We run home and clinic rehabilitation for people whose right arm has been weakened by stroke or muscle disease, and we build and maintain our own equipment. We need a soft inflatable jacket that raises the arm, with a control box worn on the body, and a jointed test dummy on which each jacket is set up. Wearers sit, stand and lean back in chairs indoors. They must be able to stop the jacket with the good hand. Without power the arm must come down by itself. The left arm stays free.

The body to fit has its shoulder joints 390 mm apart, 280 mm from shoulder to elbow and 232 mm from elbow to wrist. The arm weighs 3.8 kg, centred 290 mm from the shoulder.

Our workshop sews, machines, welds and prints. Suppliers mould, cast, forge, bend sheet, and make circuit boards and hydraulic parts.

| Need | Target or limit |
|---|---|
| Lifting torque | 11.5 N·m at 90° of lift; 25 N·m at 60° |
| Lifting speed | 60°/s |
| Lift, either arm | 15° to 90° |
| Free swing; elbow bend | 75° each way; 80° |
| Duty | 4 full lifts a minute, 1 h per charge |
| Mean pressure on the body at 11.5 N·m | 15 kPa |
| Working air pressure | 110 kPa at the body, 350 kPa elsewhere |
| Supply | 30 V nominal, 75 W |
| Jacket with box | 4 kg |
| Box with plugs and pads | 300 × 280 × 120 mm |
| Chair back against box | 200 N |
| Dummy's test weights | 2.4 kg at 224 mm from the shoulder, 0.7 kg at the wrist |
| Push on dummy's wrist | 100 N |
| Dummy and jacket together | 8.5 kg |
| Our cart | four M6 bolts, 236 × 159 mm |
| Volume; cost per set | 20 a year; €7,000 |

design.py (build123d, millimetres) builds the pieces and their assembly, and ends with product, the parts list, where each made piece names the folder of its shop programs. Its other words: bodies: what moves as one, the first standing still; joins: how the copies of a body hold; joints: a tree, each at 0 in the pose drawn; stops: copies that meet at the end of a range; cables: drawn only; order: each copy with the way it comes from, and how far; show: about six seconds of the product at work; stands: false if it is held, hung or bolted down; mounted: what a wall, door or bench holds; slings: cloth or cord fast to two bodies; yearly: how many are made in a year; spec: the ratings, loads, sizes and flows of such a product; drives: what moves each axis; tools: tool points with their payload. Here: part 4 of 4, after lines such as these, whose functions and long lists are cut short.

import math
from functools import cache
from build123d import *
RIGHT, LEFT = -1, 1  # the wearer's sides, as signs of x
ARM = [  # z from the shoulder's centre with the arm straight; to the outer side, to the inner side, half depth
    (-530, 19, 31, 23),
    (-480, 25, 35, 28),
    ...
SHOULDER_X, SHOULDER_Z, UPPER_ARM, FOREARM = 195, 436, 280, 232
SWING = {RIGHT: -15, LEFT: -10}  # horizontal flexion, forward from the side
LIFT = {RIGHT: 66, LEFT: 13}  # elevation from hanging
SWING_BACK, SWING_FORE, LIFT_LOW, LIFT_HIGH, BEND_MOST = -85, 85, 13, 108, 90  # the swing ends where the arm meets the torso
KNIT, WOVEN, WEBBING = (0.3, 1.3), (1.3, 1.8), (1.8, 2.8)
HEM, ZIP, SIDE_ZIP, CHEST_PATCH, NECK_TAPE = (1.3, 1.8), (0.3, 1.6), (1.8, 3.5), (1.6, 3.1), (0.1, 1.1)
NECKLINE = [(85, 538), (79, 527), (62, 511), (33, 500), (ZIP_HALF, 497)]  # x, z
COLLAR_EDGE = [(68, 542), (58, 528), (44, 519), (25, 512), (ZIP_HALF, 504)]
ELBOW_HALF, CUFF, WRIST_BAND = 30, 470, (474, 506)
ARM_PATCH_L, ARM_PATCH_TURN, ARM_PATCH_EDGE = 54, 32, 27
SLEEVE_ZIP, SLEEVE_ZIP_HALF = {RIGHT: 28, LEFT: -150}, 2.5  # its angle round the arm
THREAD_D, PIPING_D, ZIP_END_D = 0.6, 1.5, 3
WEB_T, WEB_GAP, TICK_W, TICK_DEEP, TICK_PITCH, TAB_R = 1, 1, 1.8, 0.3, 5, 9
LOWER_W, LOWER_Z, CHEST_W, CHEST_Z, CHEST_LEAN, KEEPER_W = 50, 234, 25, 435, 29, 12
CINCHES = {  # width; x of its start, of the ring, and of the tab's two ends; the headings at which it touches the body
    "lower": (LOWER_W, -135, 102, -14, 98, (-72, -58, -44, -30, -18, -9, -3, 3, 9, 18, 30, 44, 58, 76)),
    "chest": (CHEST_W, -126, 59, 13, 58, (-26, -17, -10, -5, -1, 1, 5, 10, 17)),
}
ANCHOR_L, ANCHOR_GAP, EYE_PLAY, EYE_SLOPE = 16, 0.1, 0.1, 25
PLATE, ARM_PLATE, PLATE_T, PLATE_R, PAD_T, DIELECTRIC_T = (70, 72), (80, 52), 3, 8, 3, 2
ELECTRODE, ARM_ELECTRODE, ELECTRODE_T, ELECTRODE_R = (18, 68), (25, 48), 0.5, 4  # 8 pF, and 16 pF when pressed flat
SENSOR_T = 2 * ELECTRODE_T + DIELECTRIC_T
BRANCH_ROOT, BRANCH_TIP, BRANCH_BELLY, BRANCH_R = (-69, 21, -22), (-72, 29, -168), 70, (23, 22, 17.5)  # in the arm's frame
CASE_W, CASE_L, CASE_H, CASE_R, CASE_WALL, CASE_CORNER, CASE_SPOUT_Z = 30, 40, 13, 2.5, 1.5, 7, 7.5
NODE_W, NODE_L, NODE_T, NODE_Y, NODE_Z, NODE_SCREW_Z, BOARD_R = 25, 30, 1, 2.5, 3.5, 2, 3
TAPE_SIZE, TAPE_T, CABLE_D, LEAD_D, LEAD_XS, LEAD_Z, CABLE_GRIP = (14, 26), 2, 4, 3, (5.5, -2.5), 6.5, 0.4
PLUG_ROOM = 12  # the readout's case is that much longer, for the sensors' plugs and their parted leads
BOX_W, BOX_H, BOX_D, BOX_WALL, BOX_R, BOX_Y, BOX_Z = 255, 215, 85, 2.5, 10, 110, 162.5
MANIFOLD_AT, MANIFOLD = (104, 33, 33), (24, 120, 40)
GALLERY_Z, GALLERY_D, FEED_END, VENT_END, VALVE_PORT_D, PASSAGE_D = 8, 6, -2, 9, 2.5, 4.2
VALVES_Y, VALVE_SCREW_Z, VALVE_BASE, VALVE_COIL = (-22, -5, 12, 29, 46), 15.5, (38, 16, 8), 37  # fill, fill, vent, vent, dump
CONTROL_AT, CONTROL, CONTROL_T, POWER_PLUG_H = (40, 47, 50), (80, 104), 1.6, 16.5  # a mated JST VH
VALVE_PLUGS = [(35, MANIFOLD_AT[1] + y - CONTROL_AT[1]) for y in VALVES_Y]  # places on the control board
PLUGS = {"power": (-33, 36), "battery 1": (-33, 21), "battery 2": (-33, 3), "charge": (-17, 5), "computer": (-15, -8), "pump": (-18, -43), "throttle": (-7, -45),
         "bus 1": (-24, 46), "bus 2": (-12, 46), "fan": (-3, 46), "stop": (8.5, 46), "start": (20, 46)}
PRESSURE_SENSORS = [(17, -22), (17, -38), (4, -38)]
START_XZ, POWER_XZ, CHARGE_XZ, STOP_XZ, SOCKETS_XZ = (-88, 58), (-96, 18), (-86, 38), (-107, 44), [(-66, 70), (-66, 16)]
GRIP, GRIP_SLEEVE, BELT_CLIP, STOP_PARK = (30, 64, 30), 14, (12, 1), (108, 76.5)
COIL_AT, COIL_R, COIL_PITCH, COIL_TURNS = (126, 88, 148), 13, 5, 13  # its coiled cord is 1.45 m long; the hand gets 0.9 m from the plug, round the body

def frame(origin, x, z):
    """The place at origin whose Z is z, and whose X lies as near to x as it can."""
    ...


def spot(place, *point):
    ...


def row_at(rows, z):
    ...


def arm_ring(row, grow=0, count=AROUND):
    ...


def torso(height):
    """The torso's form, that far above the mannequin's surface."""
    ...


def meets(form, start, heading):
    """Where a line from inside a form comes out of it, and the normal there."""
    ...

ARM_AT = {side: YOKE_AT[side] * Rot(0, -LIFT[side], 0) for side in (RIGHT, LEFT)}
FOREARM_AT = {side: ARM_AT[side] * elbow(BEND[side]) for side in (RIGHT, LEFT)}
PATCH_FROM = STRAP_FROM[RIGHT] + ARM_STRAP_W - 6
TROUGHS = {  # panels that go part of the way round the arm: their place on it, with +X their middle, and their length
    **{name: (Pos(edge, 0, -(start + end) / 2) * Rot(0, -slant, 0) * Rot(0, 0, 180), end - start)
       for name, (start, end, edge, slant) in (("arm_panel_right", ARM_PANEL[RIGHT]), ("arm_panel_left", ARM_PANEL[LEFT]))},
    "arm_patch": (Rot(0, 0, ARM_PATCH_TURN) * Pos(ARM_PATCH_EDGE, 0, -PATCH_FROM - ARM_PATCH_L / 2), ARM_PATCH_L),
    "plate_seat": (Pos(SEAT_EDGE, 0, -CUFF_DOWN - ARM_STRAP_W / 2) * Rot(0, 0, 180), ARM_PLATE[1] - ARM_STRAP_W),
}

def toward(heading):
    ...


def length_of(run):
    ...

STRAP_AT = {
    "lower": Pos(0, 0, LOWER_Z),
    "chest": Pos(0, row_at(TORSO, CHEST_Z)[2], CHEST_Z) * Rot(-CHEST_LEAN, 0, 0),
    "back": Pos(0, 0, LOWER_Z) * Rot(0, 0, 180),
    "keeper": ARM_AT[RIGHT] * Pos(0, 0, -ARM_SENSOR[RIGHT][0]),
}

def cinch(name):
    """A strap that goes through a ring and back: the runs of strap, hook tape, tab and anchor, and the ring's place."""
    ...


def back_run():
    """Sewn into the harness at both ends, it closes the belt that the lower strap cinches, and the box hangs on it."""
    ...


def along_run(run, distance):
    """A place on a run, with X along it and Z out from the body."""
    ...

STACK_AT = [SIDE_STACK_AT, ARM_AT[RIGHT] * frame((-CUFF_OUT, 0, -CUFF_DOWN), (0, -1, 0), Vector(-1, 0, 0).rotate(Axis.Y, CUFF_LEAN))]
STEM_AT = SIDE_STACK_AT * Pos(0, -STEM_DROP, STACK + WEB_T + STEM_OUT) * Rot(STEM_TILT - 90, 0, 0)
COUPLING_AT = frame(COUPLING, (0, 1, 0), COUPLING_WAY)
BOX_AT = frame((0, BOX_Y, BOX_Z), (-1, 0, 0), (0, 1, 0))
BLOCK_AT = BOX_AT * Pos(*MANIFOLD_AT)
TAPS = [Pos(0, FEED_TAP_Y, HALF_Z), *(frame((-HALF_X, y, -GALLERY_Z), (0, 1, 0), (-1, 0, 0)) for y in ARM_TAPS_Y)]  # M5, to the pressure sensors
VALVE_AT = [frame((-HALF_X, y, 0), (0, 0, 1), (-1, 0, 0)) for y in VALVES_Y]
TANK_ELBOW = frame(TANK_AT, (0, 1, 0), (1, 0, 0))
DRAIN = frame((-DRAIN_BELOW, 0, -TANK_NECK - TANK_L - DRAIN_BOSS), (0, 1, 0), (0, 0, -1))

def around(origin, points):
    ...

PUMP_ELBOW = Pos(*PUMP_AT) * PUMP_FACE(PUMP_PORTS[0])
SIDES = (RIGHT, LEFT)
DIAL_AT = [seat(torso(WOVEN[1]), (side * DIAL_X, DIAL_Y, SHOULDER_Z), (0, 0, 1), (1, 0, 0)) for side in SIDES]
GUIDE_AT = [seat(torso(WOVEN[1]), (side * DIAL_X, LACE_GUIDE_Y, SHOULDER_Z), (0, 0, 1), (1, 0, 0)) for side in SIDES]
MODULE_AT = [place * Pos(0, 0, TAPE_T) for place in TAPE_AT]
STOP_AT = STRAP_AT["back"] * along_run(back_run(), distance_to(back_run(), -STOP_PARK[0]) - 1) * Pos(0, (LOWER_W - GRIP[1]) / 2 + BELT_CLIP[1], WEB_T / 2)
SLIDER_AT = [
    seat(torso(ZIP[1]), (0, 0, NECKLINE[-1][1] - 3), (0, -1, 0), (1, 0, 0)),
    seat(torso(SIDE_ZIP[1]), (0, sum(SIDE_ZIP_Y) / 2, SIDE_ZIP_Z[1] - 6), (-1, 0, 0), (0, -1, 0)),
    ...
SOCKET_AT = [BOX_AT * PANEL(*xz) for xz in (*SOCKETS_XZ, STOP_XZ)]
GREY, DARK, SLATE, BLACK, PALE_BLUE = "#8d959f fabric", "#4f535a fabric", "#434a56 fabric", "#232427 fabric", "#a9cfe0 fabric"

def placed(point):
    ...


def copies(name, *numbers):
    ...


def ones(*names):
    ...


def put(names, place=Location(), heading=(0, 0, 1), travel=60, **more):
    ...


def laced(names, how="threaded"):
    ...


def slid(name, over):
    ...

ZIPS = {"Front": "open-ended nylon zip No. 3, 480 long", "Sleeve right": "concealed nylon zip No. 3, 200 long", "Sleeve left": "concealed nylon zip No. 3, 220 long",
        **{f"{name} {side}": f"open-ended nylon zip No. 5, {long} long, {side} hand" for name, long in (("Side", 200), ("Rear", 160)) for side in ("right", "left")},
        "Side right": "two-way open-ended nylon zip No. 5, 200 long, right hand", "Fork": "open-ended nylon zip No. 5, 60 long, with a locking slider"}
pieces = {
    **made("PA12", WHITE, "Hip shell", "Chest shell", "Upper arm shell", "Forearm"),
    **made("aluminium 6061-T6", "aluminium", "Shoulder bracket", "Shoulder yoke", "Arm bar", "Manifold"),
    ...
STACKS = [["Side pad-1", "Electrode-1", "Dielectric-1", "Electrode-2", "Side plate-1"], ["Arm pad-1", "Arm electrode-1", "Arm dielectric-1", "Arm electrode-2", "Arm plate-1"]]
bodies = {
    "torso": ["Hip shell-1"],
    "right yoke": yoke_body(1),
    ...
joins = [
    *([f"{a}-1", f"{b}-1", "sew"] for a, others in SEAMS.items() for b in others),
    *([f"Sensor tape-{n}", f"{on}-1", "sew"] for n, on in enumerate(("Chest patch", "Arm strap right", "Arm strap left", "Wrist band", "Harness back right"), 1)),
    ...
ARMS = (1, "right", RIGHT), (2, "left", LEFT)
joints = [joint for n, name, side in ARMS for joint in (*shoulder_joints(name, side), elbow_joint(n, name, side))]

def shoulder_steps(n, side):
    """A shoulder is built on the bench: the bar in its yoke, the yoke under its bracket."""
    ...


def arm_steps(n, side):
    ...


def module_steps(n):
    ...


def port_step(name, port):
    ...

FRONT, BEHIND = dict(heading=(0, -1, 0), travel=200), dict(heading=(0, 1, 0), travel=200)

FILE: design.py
box_steps = [
    {"group": "reservoir", "steps": [{"put": ["Reservoir-1"]}, put("Elbow fitting-3", BOX_AT * TANK_ELBOW)]},
    {"group": "manifold", "steps": [
        {"put": ["Manifold-1"]}, put(copies("Valve O-ring", *range(1, 11)), BLOCK_AT * VALVE_AT[0]),
        *(put(name, BLOCK_AT * VALVE_AT[0]) for name in (*copies("Proportional valve", 1, 2, 3, 4), "Dump valve-1")), put(copies("Valve screw", *range(1, 11)), BLOCK_AT * VALVE_AT[0]),
        port_step("Port plug-1", "vent plug"), port_step("Port plug-2", "arm plug"), port_step("Tank fitting-1", "tank"), port_step("Arm relief valve-1", "arm relief"),
        port_step("Feed relief valve-1", "feed relief"), port_step("Elbow fitting-2", "inlet"), port_step("Silencer-1", "silencer"),
        *(put(f"Sensor barb-{n}", BLOCK_AT * place) for n, place in enumerate(TAPS, 1)), port_step("Tank tube-1", "tank"), port_step("@reservoir", "tank")]},
    {"group": "compressor", "steps": [{"put": ["Compressor-1"]}, put("Elbow fitting-1", BOX_AT * PUMP_ELBOW), put("Intake filter-1", BOX_AT * PUMP_ELBOW)]},
    {"group": "air", "steps": [{"put": ["@manifold"]}, *(put(name, BOX_AT, (-1, 0, 0), 20) for name in ("Feed tube-2", "Check valve-1", "Feed tube-1", "@compressor"))]},
    {"group": "lid", "steps": [{"put": ["Box lid-1"]}, put(copies("Lid pad", 1, 2, 3), BOX_AT, (0, 0, -1))]},
    {"group": "box", "steps": [
        {"put": ["Box case-1"]}, put(["Back pad-1", *copies("Hook pad", 1, 2)], BOX_AT, (0, 0, -1)), put([*copies("Insert M3", *range(1, 9)), *copies("Insert M4", 5, 6)], BOX_AT, travel=100),
        put([*ones("Start button", "Power switch", "Charge socket", "Stop socket"), *copies("Bus socket", 1, 2)]),
        put([*copies("Panel nut", 1, 2), *copies("Socket nut", 1, 2, 3)], heading=(0, 0, -1), travel=20),
        put("Fan-1", BOX_AT, travel=70), put(copies("Fan screw", 1, 2, 3, 4), travel=20),
        put(ones("Computer", "Speed controller"), BOX_AT, travel=100), put(copies("Board screw", *range(1, 7)), BOX_AT, travel=100),
        put(copies("Rubber mount", 1, 2, 3, 4), BOX_AT, travel=100), put("@air", BOX_AT, travel=100), put(copies("Mount screw", 1, 2, 3, 4), BOX_AT, travel=100),
        put(copies("Manifold screw", 1, 2), BOX_AT, travel=100), port_step("Outlet fitting-1", "outlet"), put("Drain valve-1", BOX_AT * TANK_ELBOW * DRAIN),
        put("Control board-1", BOX_AT, travel=100), put(copies("Board screw", 7, 8, 9, 10), BOX_AT, travel=100),
        put(copies("Battery", 1, 2), BOX_AT, travel=100), put(copies("Battery plug", 1, 2), travel=8), put("@lid", BOX_AT), put(copies("Lid screw", 1, 2, 3, 4), BOX_AT)]},
]
# The jacket is sewn on the bench and zipped on; here its panels go on the mannequin one by one
order = [
    *shoulder_steps(1, RIGHT), *shoulder_steps(2, LEFT),
    {"group": "hips", "steps": [{"put": ["Hip shell-1"]}, put(copies("Insert M6", 1, 2, 3, 4), heading=(0, 0, -1))]},
    {"group": "torso", "steps": [
        {"put": ["Chest shell-1"]}, put(copies("Insert M4", 1, 2, 3, 4), heading=(0, 0, -1)),
        put("@hips", heading=(0, 0, -1)), put(copies("Waist screw", 1, 2, 3, 4), heading=(0, 0, -1), travel=280)]},
    {"put": ["@torso"]},
    put("@shoulder 1", heading=(-1, 0, 0), travel=100), put("@shoulder 2", heading=(1, 0, 0), travel=100),
    *(put(copies(name, 1, 2, 3, 4), travel=80) for name in ("Bracket washer", "Bracket screw")),
    *arm_steps(1, RIGHT), *arm_steps(2, LEFT), put("Neck tape-1", **FRONT), laced("Gusset-1"),
    *(put(name, **BEHIND) for name in ones("Shirt back", "Collar back", "Harness back right", "Harness back left", "Back cross")),
    *(put(name, **FRONT) for name in ones("Shirt front right", "Shirt front left", "Collar right", "Collar left", "Harness front right", "Harness front left")),
    put(ones("Front zip", "Front slider"), **FRONT), put("Chest patch-1", **FRONT), laced("Hem right-1", "wound"), laced("Hem left-1", "wound"),
    *(put(ones(*(part for part in pieces if pieces[part].get("bought") == ZIPS[f"{place} {name}"])), heading=(side, 0, 0), travel=6) for _, name, side in ARMS for place in ("Side", "Rear")),
    put([*copies("Lace dial", 1, 2), *copies("Lace guide", 1, 2)]),
    slid("Sleeve cap right-1", "Upper arm shell-1"), slid("Upper sleeve-1", "Upper arm shell-1"), slid("Elbow sleeve-1", "Forearm-1"), slid("Lower sleeve-1", "Forearm-1"),
    slid("Sleeve cap left-1", "Upper arm shell-2"), slid("Left sleeve-1", "Upper arm shell-2"), slid("Left lower sleeve-1", "Forearm-2"), laced("Armpit panel-1", "wound"),
    *(put(f"{name}-1", ARM_AT[side] * TROUGHS[name.lower().replace(" ", "_")][0], (1, 0, 0), 30) for name, side in (("Arm panel right", RIGHT), ("Arm patch", RIGHT), ("Plate seat", RIGHT), ("Arm panel left", LEFT))),
    put(ones("Sleeve zip right", "Sleeve slider right"), SLIDER_AT[3], travel=20), put(ones("Sleeve zip left", "Sleeve slider left"), SLIDER_AT[4], travel=20),
    *(laced(name, "wound") for name in ones("Arm strap right", "Arm strap left", "Wrist band", "Left cuff", "Arm closure right", "Arm closure left", "Wrist closure")),
    *(put(name, place, travel=20) for layers, pocket, place in zip(STACKS, ones("Side pocket", "Arm pocket"), STACK_AT) for name in (*layers, pocket)),
    *(step for name in ("Lower", "Chest") for step in (put(f"{name} ring-1", **FRONT), laced(f"{name} anchor-1"), laced(f"{name} strap-1"), laced(f"{name} tape-1"), put(f"{name} tab-1", **FRONT))),
    {"group": "actuator", "steps": [
        {"put": ["Bladder-1"]}, *(put(name, STEM_AT, (0, 0, -1), 30) for name in ones("Bladder port", "Inlet hose")), slid("Actuator stem-1", "Bladder-1"),
        slid("Actuator fork-1", "Bladder-1"), put("Fork web-1", STACK_AT[1], (0, 0, -1), 10), put(ones("Fork zip", "Fork slider"), STACK_AT[1], (0, 0, -1), 15), laced("Neck tie-1", "tied")]},
    put("@actuator", heading=(-0.5, 0, -0.87), travel=40), put("Hose coupling-1", COUPLING_AT, travel=20),
    *box_steps, put("@box", **BEHIND), put("Stop button-1", STOP_AT, (-1, 0, 0)), laced("Back strap-1"), laced("Supply hose-1"), put([*ones("Stop plug", "Charge cap"), *copies("Bus plug", 1, 2)]),
    *(step for n in range(1, 6) for step in module_steps(n)), laced("Sensor keeper-1", "wound"),
]


def on(body, *points):
    return [(body, Vector(point)) for point in points]


def cable(d, *stretches, finish="black rubber"):
    """A cable through points on bodies; at each it heads along the circle through its two neighbours."""
    bodies, points = zip(*(point for stretch in stretches for point in stretch))
    legs = [(b - a) / (b - a).length ** 2 for a, b in zip(points, points[1:])]
    headings = [(a + b).normalized() for a, b in zip(legs[:1] + legs, legs + legs[-1:])]
    return {"d": d, "finish": finish, "through": [[body, placed(point), [round(v, 3) for v in heading]] for body, point, heading in zip(bodies, points, headings)]}


def spout(n):
    """The way out of a sensor module, from the socket on its board."""
    return [spot(MODULE_AT[n - 1], 0, -y, CASE_SPOUT_Z) for y in (NODE_L / 2 - NODE_Y, CASE_L / 2 - 2, CASE_L / 2 + 4)]


def lead_hole(n):
    """The way of a compression sensor's lead into the readout."""
    return [spot(MODULE_AT[4], LEAD_XS[n], y, LEAD_Z) for y in (CASE_L / 2 + PLUG_ROOM + 8, CASE_L / 2 + PLUG_ROOM + 1, NODE_L / 2 + NODE_Y - 1)]


PLATE_ENDS = PLATE[1] / 2, ARM_PLATE[1] / 2


def sensor_lead(n):
    """The way of a compression sensor's lead out of its pocket, between pad and plate."""
    return [spot(STACK_AT[n], 0, y, PAD_T + SENSOR_T / 2) for y in (PLATE_ENDS[n] + 2, PLATE_ENDS[n] + 5)]


def over_arm(place, *stations):
    """Points over the right arm: distance down it, angle round it from its outer side, and height."""
    return [spot(place, *arm_ring(row_at(ARM, -down), height, 360)[(angle - 70) % 360]) for down, angle, height in stations]


def wire(d, finish, *points):
    """A wire in the control box, through points in the box's frame."""
    return cable(d, on("torso", *(spot(BOX_AT, *point) for point in points)), finish=finish)


def into(plug, side, high=8, radius=9):
    """The arch that comes level from one side and goes down into a plug, that high, on the control board."""
    (x, y), z = around(CONTROL_AT, [plug])[0], CONTROL_AT[2] + CONTROL_T + high
    arch = [(radius * (1 - p.real), radius * p.imag) for p in map(toward, (90, 45, 0))]
    return [*((x + side[0] * out, y + side[1] * out, z + up) for out, up in arch), (x, y, z - high / 2)]


def from_panel(xz, deep):
    """The way down from the terminals of a part in the box's top."""
    return [(xz[0], BOX_H / 2 - y, xz[1]) for y in (deep, deep + 1.5)]


def valve_lead(plug, aside, finish):
    way_up = ((66, 1, 41.5), (66, 1, 42.5), (71, 3.5, 46.5), (79, 4.5, 47), (82.5, 4.5, 52), (85, 2, 60))
    return wire(1.2, finish, *((x, CONTROL_AT[1] + plug[1] + aside * y, z) for x, y, z in way_up), *into((plug[0], plug[1] + aside), EAST, radius=5))


def box_stitch(name, run, width, start, length):
    """The square with its cross that holds a strap's end."""
    half = width / 2 - 3
    at = lambda u, v: spot(STRAP_AT[name] * along_run(run, start + u * length), 0, v * half, (WEB_T + THREAD_D) / 2)
    rows = ((0, -1, 1, -1), (0, 1, 1, 1), (0, -1, 0, 1), (1, -1, 1, 1), (0, -1, 1, 1), (0, 1, 1, -1))
    return [cable(THREAD_D, on("torso", at(u0, v0), at((u0 + u1) / 2, (v0 + v1) / 2), at(u1, v1)), finish=DARK) for u0, v0, u1, v1 in rows]


def collar_piping(side):
    """The dark cord in the collar's seam."""
    return cable(PIPING_D, on("torso", *(meets(torso(HEM[1] + PIPING_D / 2), (side * x, 0, z), (0, -1, 0))[0] for x, z in NECKLINE)), finish=BLACK)


def coil():
    """The turns of the stop button's cord."""
    return [Vector(COIL_AT) + Vector(COIL_R, 0, -COIL_PITCH * k / 6).rotate(Axis.Z, 60 * k) for k in range(-1, 6 * COIL_TURNS + 1)]


def zip_end(side):
    """The front zip's tape, where it stands open along the collar."""
    (x0, z0), (x1, z1) = COLLAR_EDGE[-1], COLLAR_EDGE[-2]
    return cable(ZIP_END_D, on("torso", *(meets(torso(HEM[1] + ZIP_END_D / 2), (side * (x0 + (x1 - x0) * u), 0, z0 + (z1 - z0) * u), (0, -1, 0))[0] for u in (0, 0.5, 1))), finish=BLACK)


def branch_seam(side):
    """The stitching along a branch's outer edge."""
    root, tip = (Vector(p[0], side * p[1], p[2]) for p in (BRANCH_ROOT, BRANCH_TIP))
    place, taper = ARM_AT[RIGHT] * frame(root, (0, side, 0), tip - root), (tip - root).length - BRANCH_BELLY
    return cable(THREAD_D, on("right arm", *(spot(place, BRANCH_R[1] + (BRANCH_R[2] - BRANCH_R[1]) * u + THREAD_D / 2, 0, BRANCH_BELLY + taper * u) for u in (0, 0.45, 0.9))), finish=DARK)


def lace(n):
    """The lace that a dial winds in, to draw the harness over its shoulder."""
    dial, guide = DIAL_AT[n], GUIDE_AT[n]
    crest = lambda x, y: meets(torso(WEBBING[1]), (dial.position.X + x, y, SHOULDER_Z), (0, 0, 1))[0]
    half = lambda x: [spot(dial, x * 5, 9.6, 2.6), spot(dial, x * 7, 17, 2), crest(x * 10, 12), crest(x * 14, 27), spot(guide, x * 14, -3.5, 2.5), spot(guide, x * 10.5, 0, 2.5), spot(guide, x * 5, 0, 2.5)]
    return cable(0.8, on("torso", *half(-1), *half(1)[::-1]))


WRIST_SPLICE, LEFT_SPLICE, CHEST_SPLICE = (-255, -24, 451), (66, -119, 405), (100, -100, 166)
BARB_TIPS = [[spot(Pos(*MANIFOLD_AT) * tap, 0, 0, z) for z in (7, 9)] for tap in TAPS]
CORES = (-1, "red plastic"), (1, "black plastic")
WEST, SOUTH, EAST = (-1, 0), (0, -1), (1, 0)

# Supply rails
#   30 V (34 V when full), 5 A fuse: the two 15 V packs in series (twin leads to the battery plugs), through the power switch.
#   Charging, 2 x 1.6 A: a charger with two isolated outputs plugs into the capped charge socket, and reaches each pack through a contact of the charging relay and a 3 A fuse.
#     It wakes the controller, which closes that relay only between 0 and 45 C. A link in its plug holds the stop relay off; unplugged, the socket is dead.
#   30 V drive, 2.5 A: from the 30 V rail through the stop relay and a MOSFET that ramps it up; it feeds the speed controller and the 12 V converter.
#   12 V, 0.85 A: the valves and the fan. When the relay or the MOSFET opens the pump stands, the four valves shut and the dump valve opens.
#   5 V, 0.8 A: from the 30 V rail; the computer, the two sensor buses, and a 3.3 V regulator on each board.
# Drivers and inputs
#   Stop and start: the relay holds itself through the stop button's first contact, and picks up only by the start button, if the controller permits.
#     The second contact carries the MOSFET's gate signal. The controller reads both contacts and the rail behind each channel, clears its outputs on a stop,
#     and refuses to start if one of them hasn't opened.
#   Packs: the controller reads each one's voltage and thermistor. At 13.6 V the buzzer warns; at 13 V, or at 55 C, the vent valves lower the arm slowly.
#   Compressor: speed controller, which holds the motor to 24 V (twin power lead and throttle lead from the control board), three-core motor lead.
#   Two fill valves, two vent valves, dump valve: a MOSFET with its diode each on the control board, twin leads.
#   Reservoir and arm pressures: three sensors on the control board, each on a 3 mm tube from the manifold.
#   Four motion modules: CAN and 5 V on the four-core trunk to bus socket 1, spliced in at the right arm, the chest and the waist.
#   Two compression sensors: leads with two cores, each in a screen of its own that is grounded at the readout; this is on CAN and 5 V at bus socket 2.
#   Computer: 5 V and a serial line from the control board, whose controller is the watchdog of all outputs.
# Plugs on the control board, by JST series and poles: packs VH 4, power switch and pump VH 2 (at opposite ends, out of each other's reach), charger XH 4, start XH 2,
#   stop EH 4, fan EH 2, computer PH 4, valves PH 2, buses ZH 4, throttle ZH 2. The two packs are wired alike, and either may be the upper one.
cables = [
    cable(CABLE_D, on("right arm", *spout(2), (-289, -15, 442), WRIST_SPLICE),
          on("torso", (-222, -28, 471), (-197, -16, 490), (-171, 2, 512), (-143, 9, 525), (-108, -4, 535), (-82, -35, 536), (-64, -57, 519), (-51, -71, 495), (-30, -89, 464), (5, -108, 440),
             (39, -121, 417), (74, -125, 404), (105, -113, 402), (123, -99, 419), (116, -94, 443), (92, -98, 451), (72, -110, 430), LEFT_SPLICE, (60, -133, 380), (56, -144, 332), (68, -135, 301),
             (86, -115, 264), (98, -112, 218), CHEST_SPLICE, (112, -94, 113), (125, -91, 74), (115, -101, 48), (112, -108, 16), (114, -140, 3), (150, -190, 2), (215, -165, 2), (236, -50, 6),
             (234, 40, 36), (230, 95, 67), (204, 135, 77), (165, 160, 82), (140, 172, 130), (138, 190, 280), (102, 188, 335), *(spot(SOCKET_AT[0], 0, 0, z) for z in (42, 32)))),
    cable(CABLE_D, on("torso", *spout(1), (-3, -139, 274), (2, -126, 250), (21, -124, 225), (57, -119, 206), (87, -108, 186), CHEST_SPLICE)),
    cable(CABLE_D, on("left arm", *spout(3), (258, 10, 400)),
          on("torso", (232, 22, 445), (200, 26, 487), (168, 16, 513), (140, 11, 526), (122, -15, 531), (109, -47, 514), (96, -69, 487), (86, -95, 454), (74, -114, 426), LEFT_SPLICE)),
    cable(CABLE_D, on("right forearm", *spout(4), *over_arm(FOREARM_AT[RIGHT], (440, 0, 7), (390, -45, 4), (325, -70, 4))),
          on("right arm", *over_arm(ARM_AT[RIGHT], (280, -75, 10), (235, -70, 4), (175, -60, 6), (135, -48, 7), (104, -15, 4), (84, 22, 6)), WRIST_SPLICE)),
    cable(CABLE_D, on("torso", *spout(5), (-130, 86, 344), (-100, 97, 328), (-20, 112, 336), (40, 122, 342), *(spot(SOCKET_AT[1], 0, 0, z) for z in (44, 32)))),
    cable(CABLE_D, on("torso", *(spot(STOP_AT, 0, -GRIP[1] / 2 - GRIP_SLEEVE - y, GRIP[2] / 2) for y in (0, 3)), *coil(), (138, 108, 82), (139, 132, 88), (139, 148, 120),
                      (138, 152, 220), (138, 154, 305), (124, 154, 334), *(spot(SOCKET_AT[2], 0, 0, z) for z in (42, 32)))),
    cable(LEAD_D, on("right arm", *sensor_lead(1), *over_arm(ARM_AT[RIGHT], (101, -163, 6), (99, -135, 6), (98, -100, 7), (96, -60, 10)), (-271, 42, 465), (-283, 30, 486), (-298, 20, 473), (-285, 5, 460), (-257, -10, 463)),
          on("torso", (-224, -17, 476), (-198, -7, 494), (-174, 20, 509), (-158, 52, 503), (-146, 76, 468), *lead_hole(1))),
    cable(LEAD_D, on("torso", *sensor_lead(0), (-156, -3, 282), (-159, 14, 302), (-164, 23, 326), (-168, 34, 353), (-161, 63, 366), (-136, 92, 362), (-110, 101, 385), (-105, 101, 422), (-121, 97, 450), *lead_hole(0))),
    *(cable(0.4, on(body, *(spot(place, 0, end + y, PAD_T + SENSOR_T / 2 + side * (SENSOR_T - ELECTRODE_T) / 2) for y in (2, -3))))
      for body, place, end in zip(("torso", "right arm"), STACK_AT, PLATE_ENDS) for side in (-1, 1)),  # each lead's two cores go to the two electrodes; the screens end short of them
    lace(0), lace(1),
    wire(3, "red plastic", (-113, 69, 66.5), (-113, 71, 66.5), (-104, 81, 73), (-80, 78, 73), (-45, 68, 75), (-20, 68, 76.5), *into(PLUGS["battery 1"], WEST, POWER_PLUG_H)),
    wire(3, "red plastic", (-87, 69, 66.5), (-87, 71, 66.5), (-77, 81, 68), (-65, 70, 72), (-52, 54, 75), (-22, 50, 76.5), *into(PLUGS["battery 2"], WEST, POWER_PLUG_H)),
    wire(3, "black rubber", *from_panel(POWER_XZ, 17.1), (-86, 77, 22), (-73, 74, 42), (-68, 82, 62), (-50, 81, 74), (-22, 84, 76.5), *into(PLUGS["power"], WEST, POWER_PLUG_H)),
    wire(2.5, "orange plastic", *from_panel(CHARGE_XZ, 18), (-80, 81, 42), (-69, 69, 54), (-58, 60, 68), (-36, 59, 73), (0, 59, 72), *into(PLUGS["charge"], (-0.9, 0.4), 10)),
    wire(2.5, "yellow plastic", *from_panel(STOP_XZ, 13), (-98, 84, 47), (-76, 85, 50), (-62, 88, 60), (-44, 89, 73), (0, 89, 72), (24, 89, 70), *into(PLUGS["stop"], (-0.95, -0.3))),
    wire(2, "green plastic", *from_panel(START_XZ, 18), (-79, 79, 58), (-62, 76, 64), (-42, 75, 71.5), (-7, 70, 71), (14, 73, 71), (37, 79, 71), *into(PLUGS["start"], (-0.7, -0.7), 10)),
    wire(2.5, "black rubber", *from_panel(SOCKETS_XZ[0], 13), (-56, 85, 70), (-35, 93, 72), (-10, 90, 67.5), *into(PLUGS["bus 1"], (-0.9, -0.4))),
    wire(2.5, "black rubber", *from_panel(SOCKETS_XZ[1], 13), (-54, 86, 17), (-25, 96, 20), (-9, 99, 34), (-6, 100, 52), (4, 101, 65), *into(PLUGS["bus 2"], (-0.8, 0.6))),
    wire(2.5, "#8c8c90 plastic", (16.8, 38, 19), (16.8, 38, 21), (7, 38, 35), (-2.5, 37, 50), (0, 37, 64), *into(PLUGS["computer"], WEST)),
    wire(3, "red plastic", (22, -19, 19.6), (22, -19, 22), (22, -22, 45), (22, -21, 64), *into(PLUGS["pump"], SOUTH, POWER_PLUG_H)),
    wire(2, "white plastic", (33, -19, 19.6), (33, -19, 22), (33, -22, 45), (33, -22, 62), (33, -16, 70.5), *into(PLUGS["throttle"], SOUTH, 10)),
    wire(4, "blue plastic", (30, -7, 12.6), (30, -5, 12.6), (27, 4, 22), (16, 18, 27), (6, 34, 29), (3, 56, 38), (-11, 68, 46.5), (-16, 68, 47)),
    *(wire(1.2, finish, (-16, 99 + y, 56), (-14, 99 + y, 56), (-10, 101 + y, 62), (-2, 103, 69 + y), (16, 103, 70 + y), *into((PLUGS["fan"][0] + y, PLUGS["fan"][1]), (-0.8, 0.6), 8, 8))
      for y, finish in CORES),
    *(valve_lead(plug, *core) for plug in VALVE_PLUGS for core in CORES),
    wire(3, "#d5e4e6 plastic", *BARB_TIPS[0], (94, 6, 72), (78, 17, 72), *into(PRESSURE_SENSORS[0], (0.9, -0.4), 9)),
    wire(3, "#d5e4e6 plastic", *BARB_TIPS[1], (72, -20, 34), (62, -21, 57), (58, -13, 69), *into(PRESSURE_SENSORS[1], SOUTH, 9)),
    wire(3, "#d5e4e6 plastic", *BARB_TIPS[2], (73, -11, 29), (56, -21, 42), (46, -22, 61), (44, -13, 71), *into(PRESSURE_SENSORS[2], SOUTH, 9)),
    *box_stitch("chest", cinch("chest")["strap"], CHEST_W, 3, 20), *box_stitch("lower", cinch("lower")["strap"], LOWER_W, 3, 40), *map(collar_piping, SIDES),
    *map(zip_end, SIDES), *map(branch_seam, SIDES),
    *(stitch for name in CINCHES for run in [cinch(name)["anchor"]] for stitch in box_stitch(name, run, CINCHES[name][0], length_of(run) - 1.5, 6 - ANCHOR_L)),
    *box_stitch("back", back_run(), LOWER_W, 3, 32), *box_stitch("back", back_run(), LOWER_W, length_of(back_run()) - 3, -32),
    cable(3, on("right forearm", *over_arm(FOREARM_AT[RIGHT], (UPPER_ARM + ELBOW_HALF, SLEEVE_ZIP[RIGHT], 2.8))),
          on("right arm", *over_arm(ARM_AT[RIGHT], *((d, SLEEVE_ZIP[RIGHT], 2.8) for d in (UPPER_ARM, UPPER_ARM - ELBOW_HALF, PATCH_FROM + ARM_PATCH_L)))), finish=PALE_BLUE),
]
# Vented, the right arm hangs on its stop, and the empty actuator lies folded flat between its pocket and the ribs
stops = [
    *({"joint": f"{name} swing", "at": end - SWING[side], "between": [f"Upper arm shell-{n}", f"Harness {face} {name}-1"]}
      for n, name, side in ARMS for end, face in ((SWING_BACK, "back"), (SWING_FORE, "front"))),
    *({"joint": f"{name} lift", "at": end - LIFT[side], "between": [f"Arm bar-{n}", f"{stop}-{n}"]}
      for n, name, side in ARMS for end, stop in ((LIFT_LOW, "Lift stop"), (LIFT_HIGH, "Shoulder yoke"))),
]
spec = {
    "grams": 3600 + 3800,  # the jacket with its box, and an estimate for the mannequin that is its stand
    "volts": 30,
    "watts": 75,
    "flows": [{"of": "air", "bar": 3.5, "in": placed(spot(BOX_AT * PUMP_ELBOW, 0, 0, -2)), "out": placed(spot(BOX_AT * TANK_ELBOW, 0, 0, -30)), "bore": 3},
              {"of": "air", "bar": 1.1, "in": placed(spot(BLOCK_AT, 0, VALVES_Y[0], -GALLERY_Z)), "out": placed(spot(STEM_AT, 0, 0, 60)), "bore": 4}],
    "loads": [{"in": "Reservoir-1", "bar": 3.5}, {"in": "Manifold-1", "bar": 3.5}, {"in": "Actuator stem-1", "bar": 1.1}],
}
product = {
    "name": "Soft inflatable shoulder-assist jacket on its test mannequin",
    "yearly": 20,
    "pieces": pieces,
    "bodies": bodies,
    "joins": joins,
    "joints": joints,
    "stops": stops,
    "slings": [["Sleeve cap right-1", "torso", "right arm"], ["Elbow sleeve-1", "right arm", "right forearm"], ["Left lower sleeve-1", "left arm", "left forearm"],
               *([name, "torso", "left arm"] for name in ones("Sleeve cap left", "Armpit panel")),
               *([name, "torso", "right arm"] for name in ones("Actuator stem", "Actuator fork", "Bladder"))],
    # Rated at 90 degrees of lift and 110 kPa; the same pressure gives the peak below 60 degrees, where the actuator is still folded
    "drives": [{"joint": "right lift", "by": ["Actuator stem-1", "Actuator fork-1"], "rated": 11.5, "peak": 25, "speed": 60, "brake": False}],
    "tools": [{"on": "Forearm-1", "at": placed(spot(FOREARM_AT[RIGHT], 0, 0, -UPPER_ARM - FOREARM)), "payload_kg": 0.7},
              {"on": "Arm bar-1", "at": placed(spot(ARM_AT[RIGHT], 0, 0, -UPPER_ARM * 0.8)), "payload_kg": 2.4}],
    "cables": cables,
    "order": order,
    # The jacket lifts the arm; the wearer swings it and bends the elbow
    "show": [{"move": {"right lift": -30}, "seconds": 1.2}, {"move": {"right lift": 40}, "seconds": 1.8}, {"move": {"right lift": 25, "right swing": 60, "right elbow": 50}, "seconds": 1.5},
             {"move": {"right lift": 0, "right swing": 0, "right elbow": 0}, "seconds": 1.5}],
    "stands": False,
    "mounted": ["Hip shell-1"],
    "spec": spec,
}
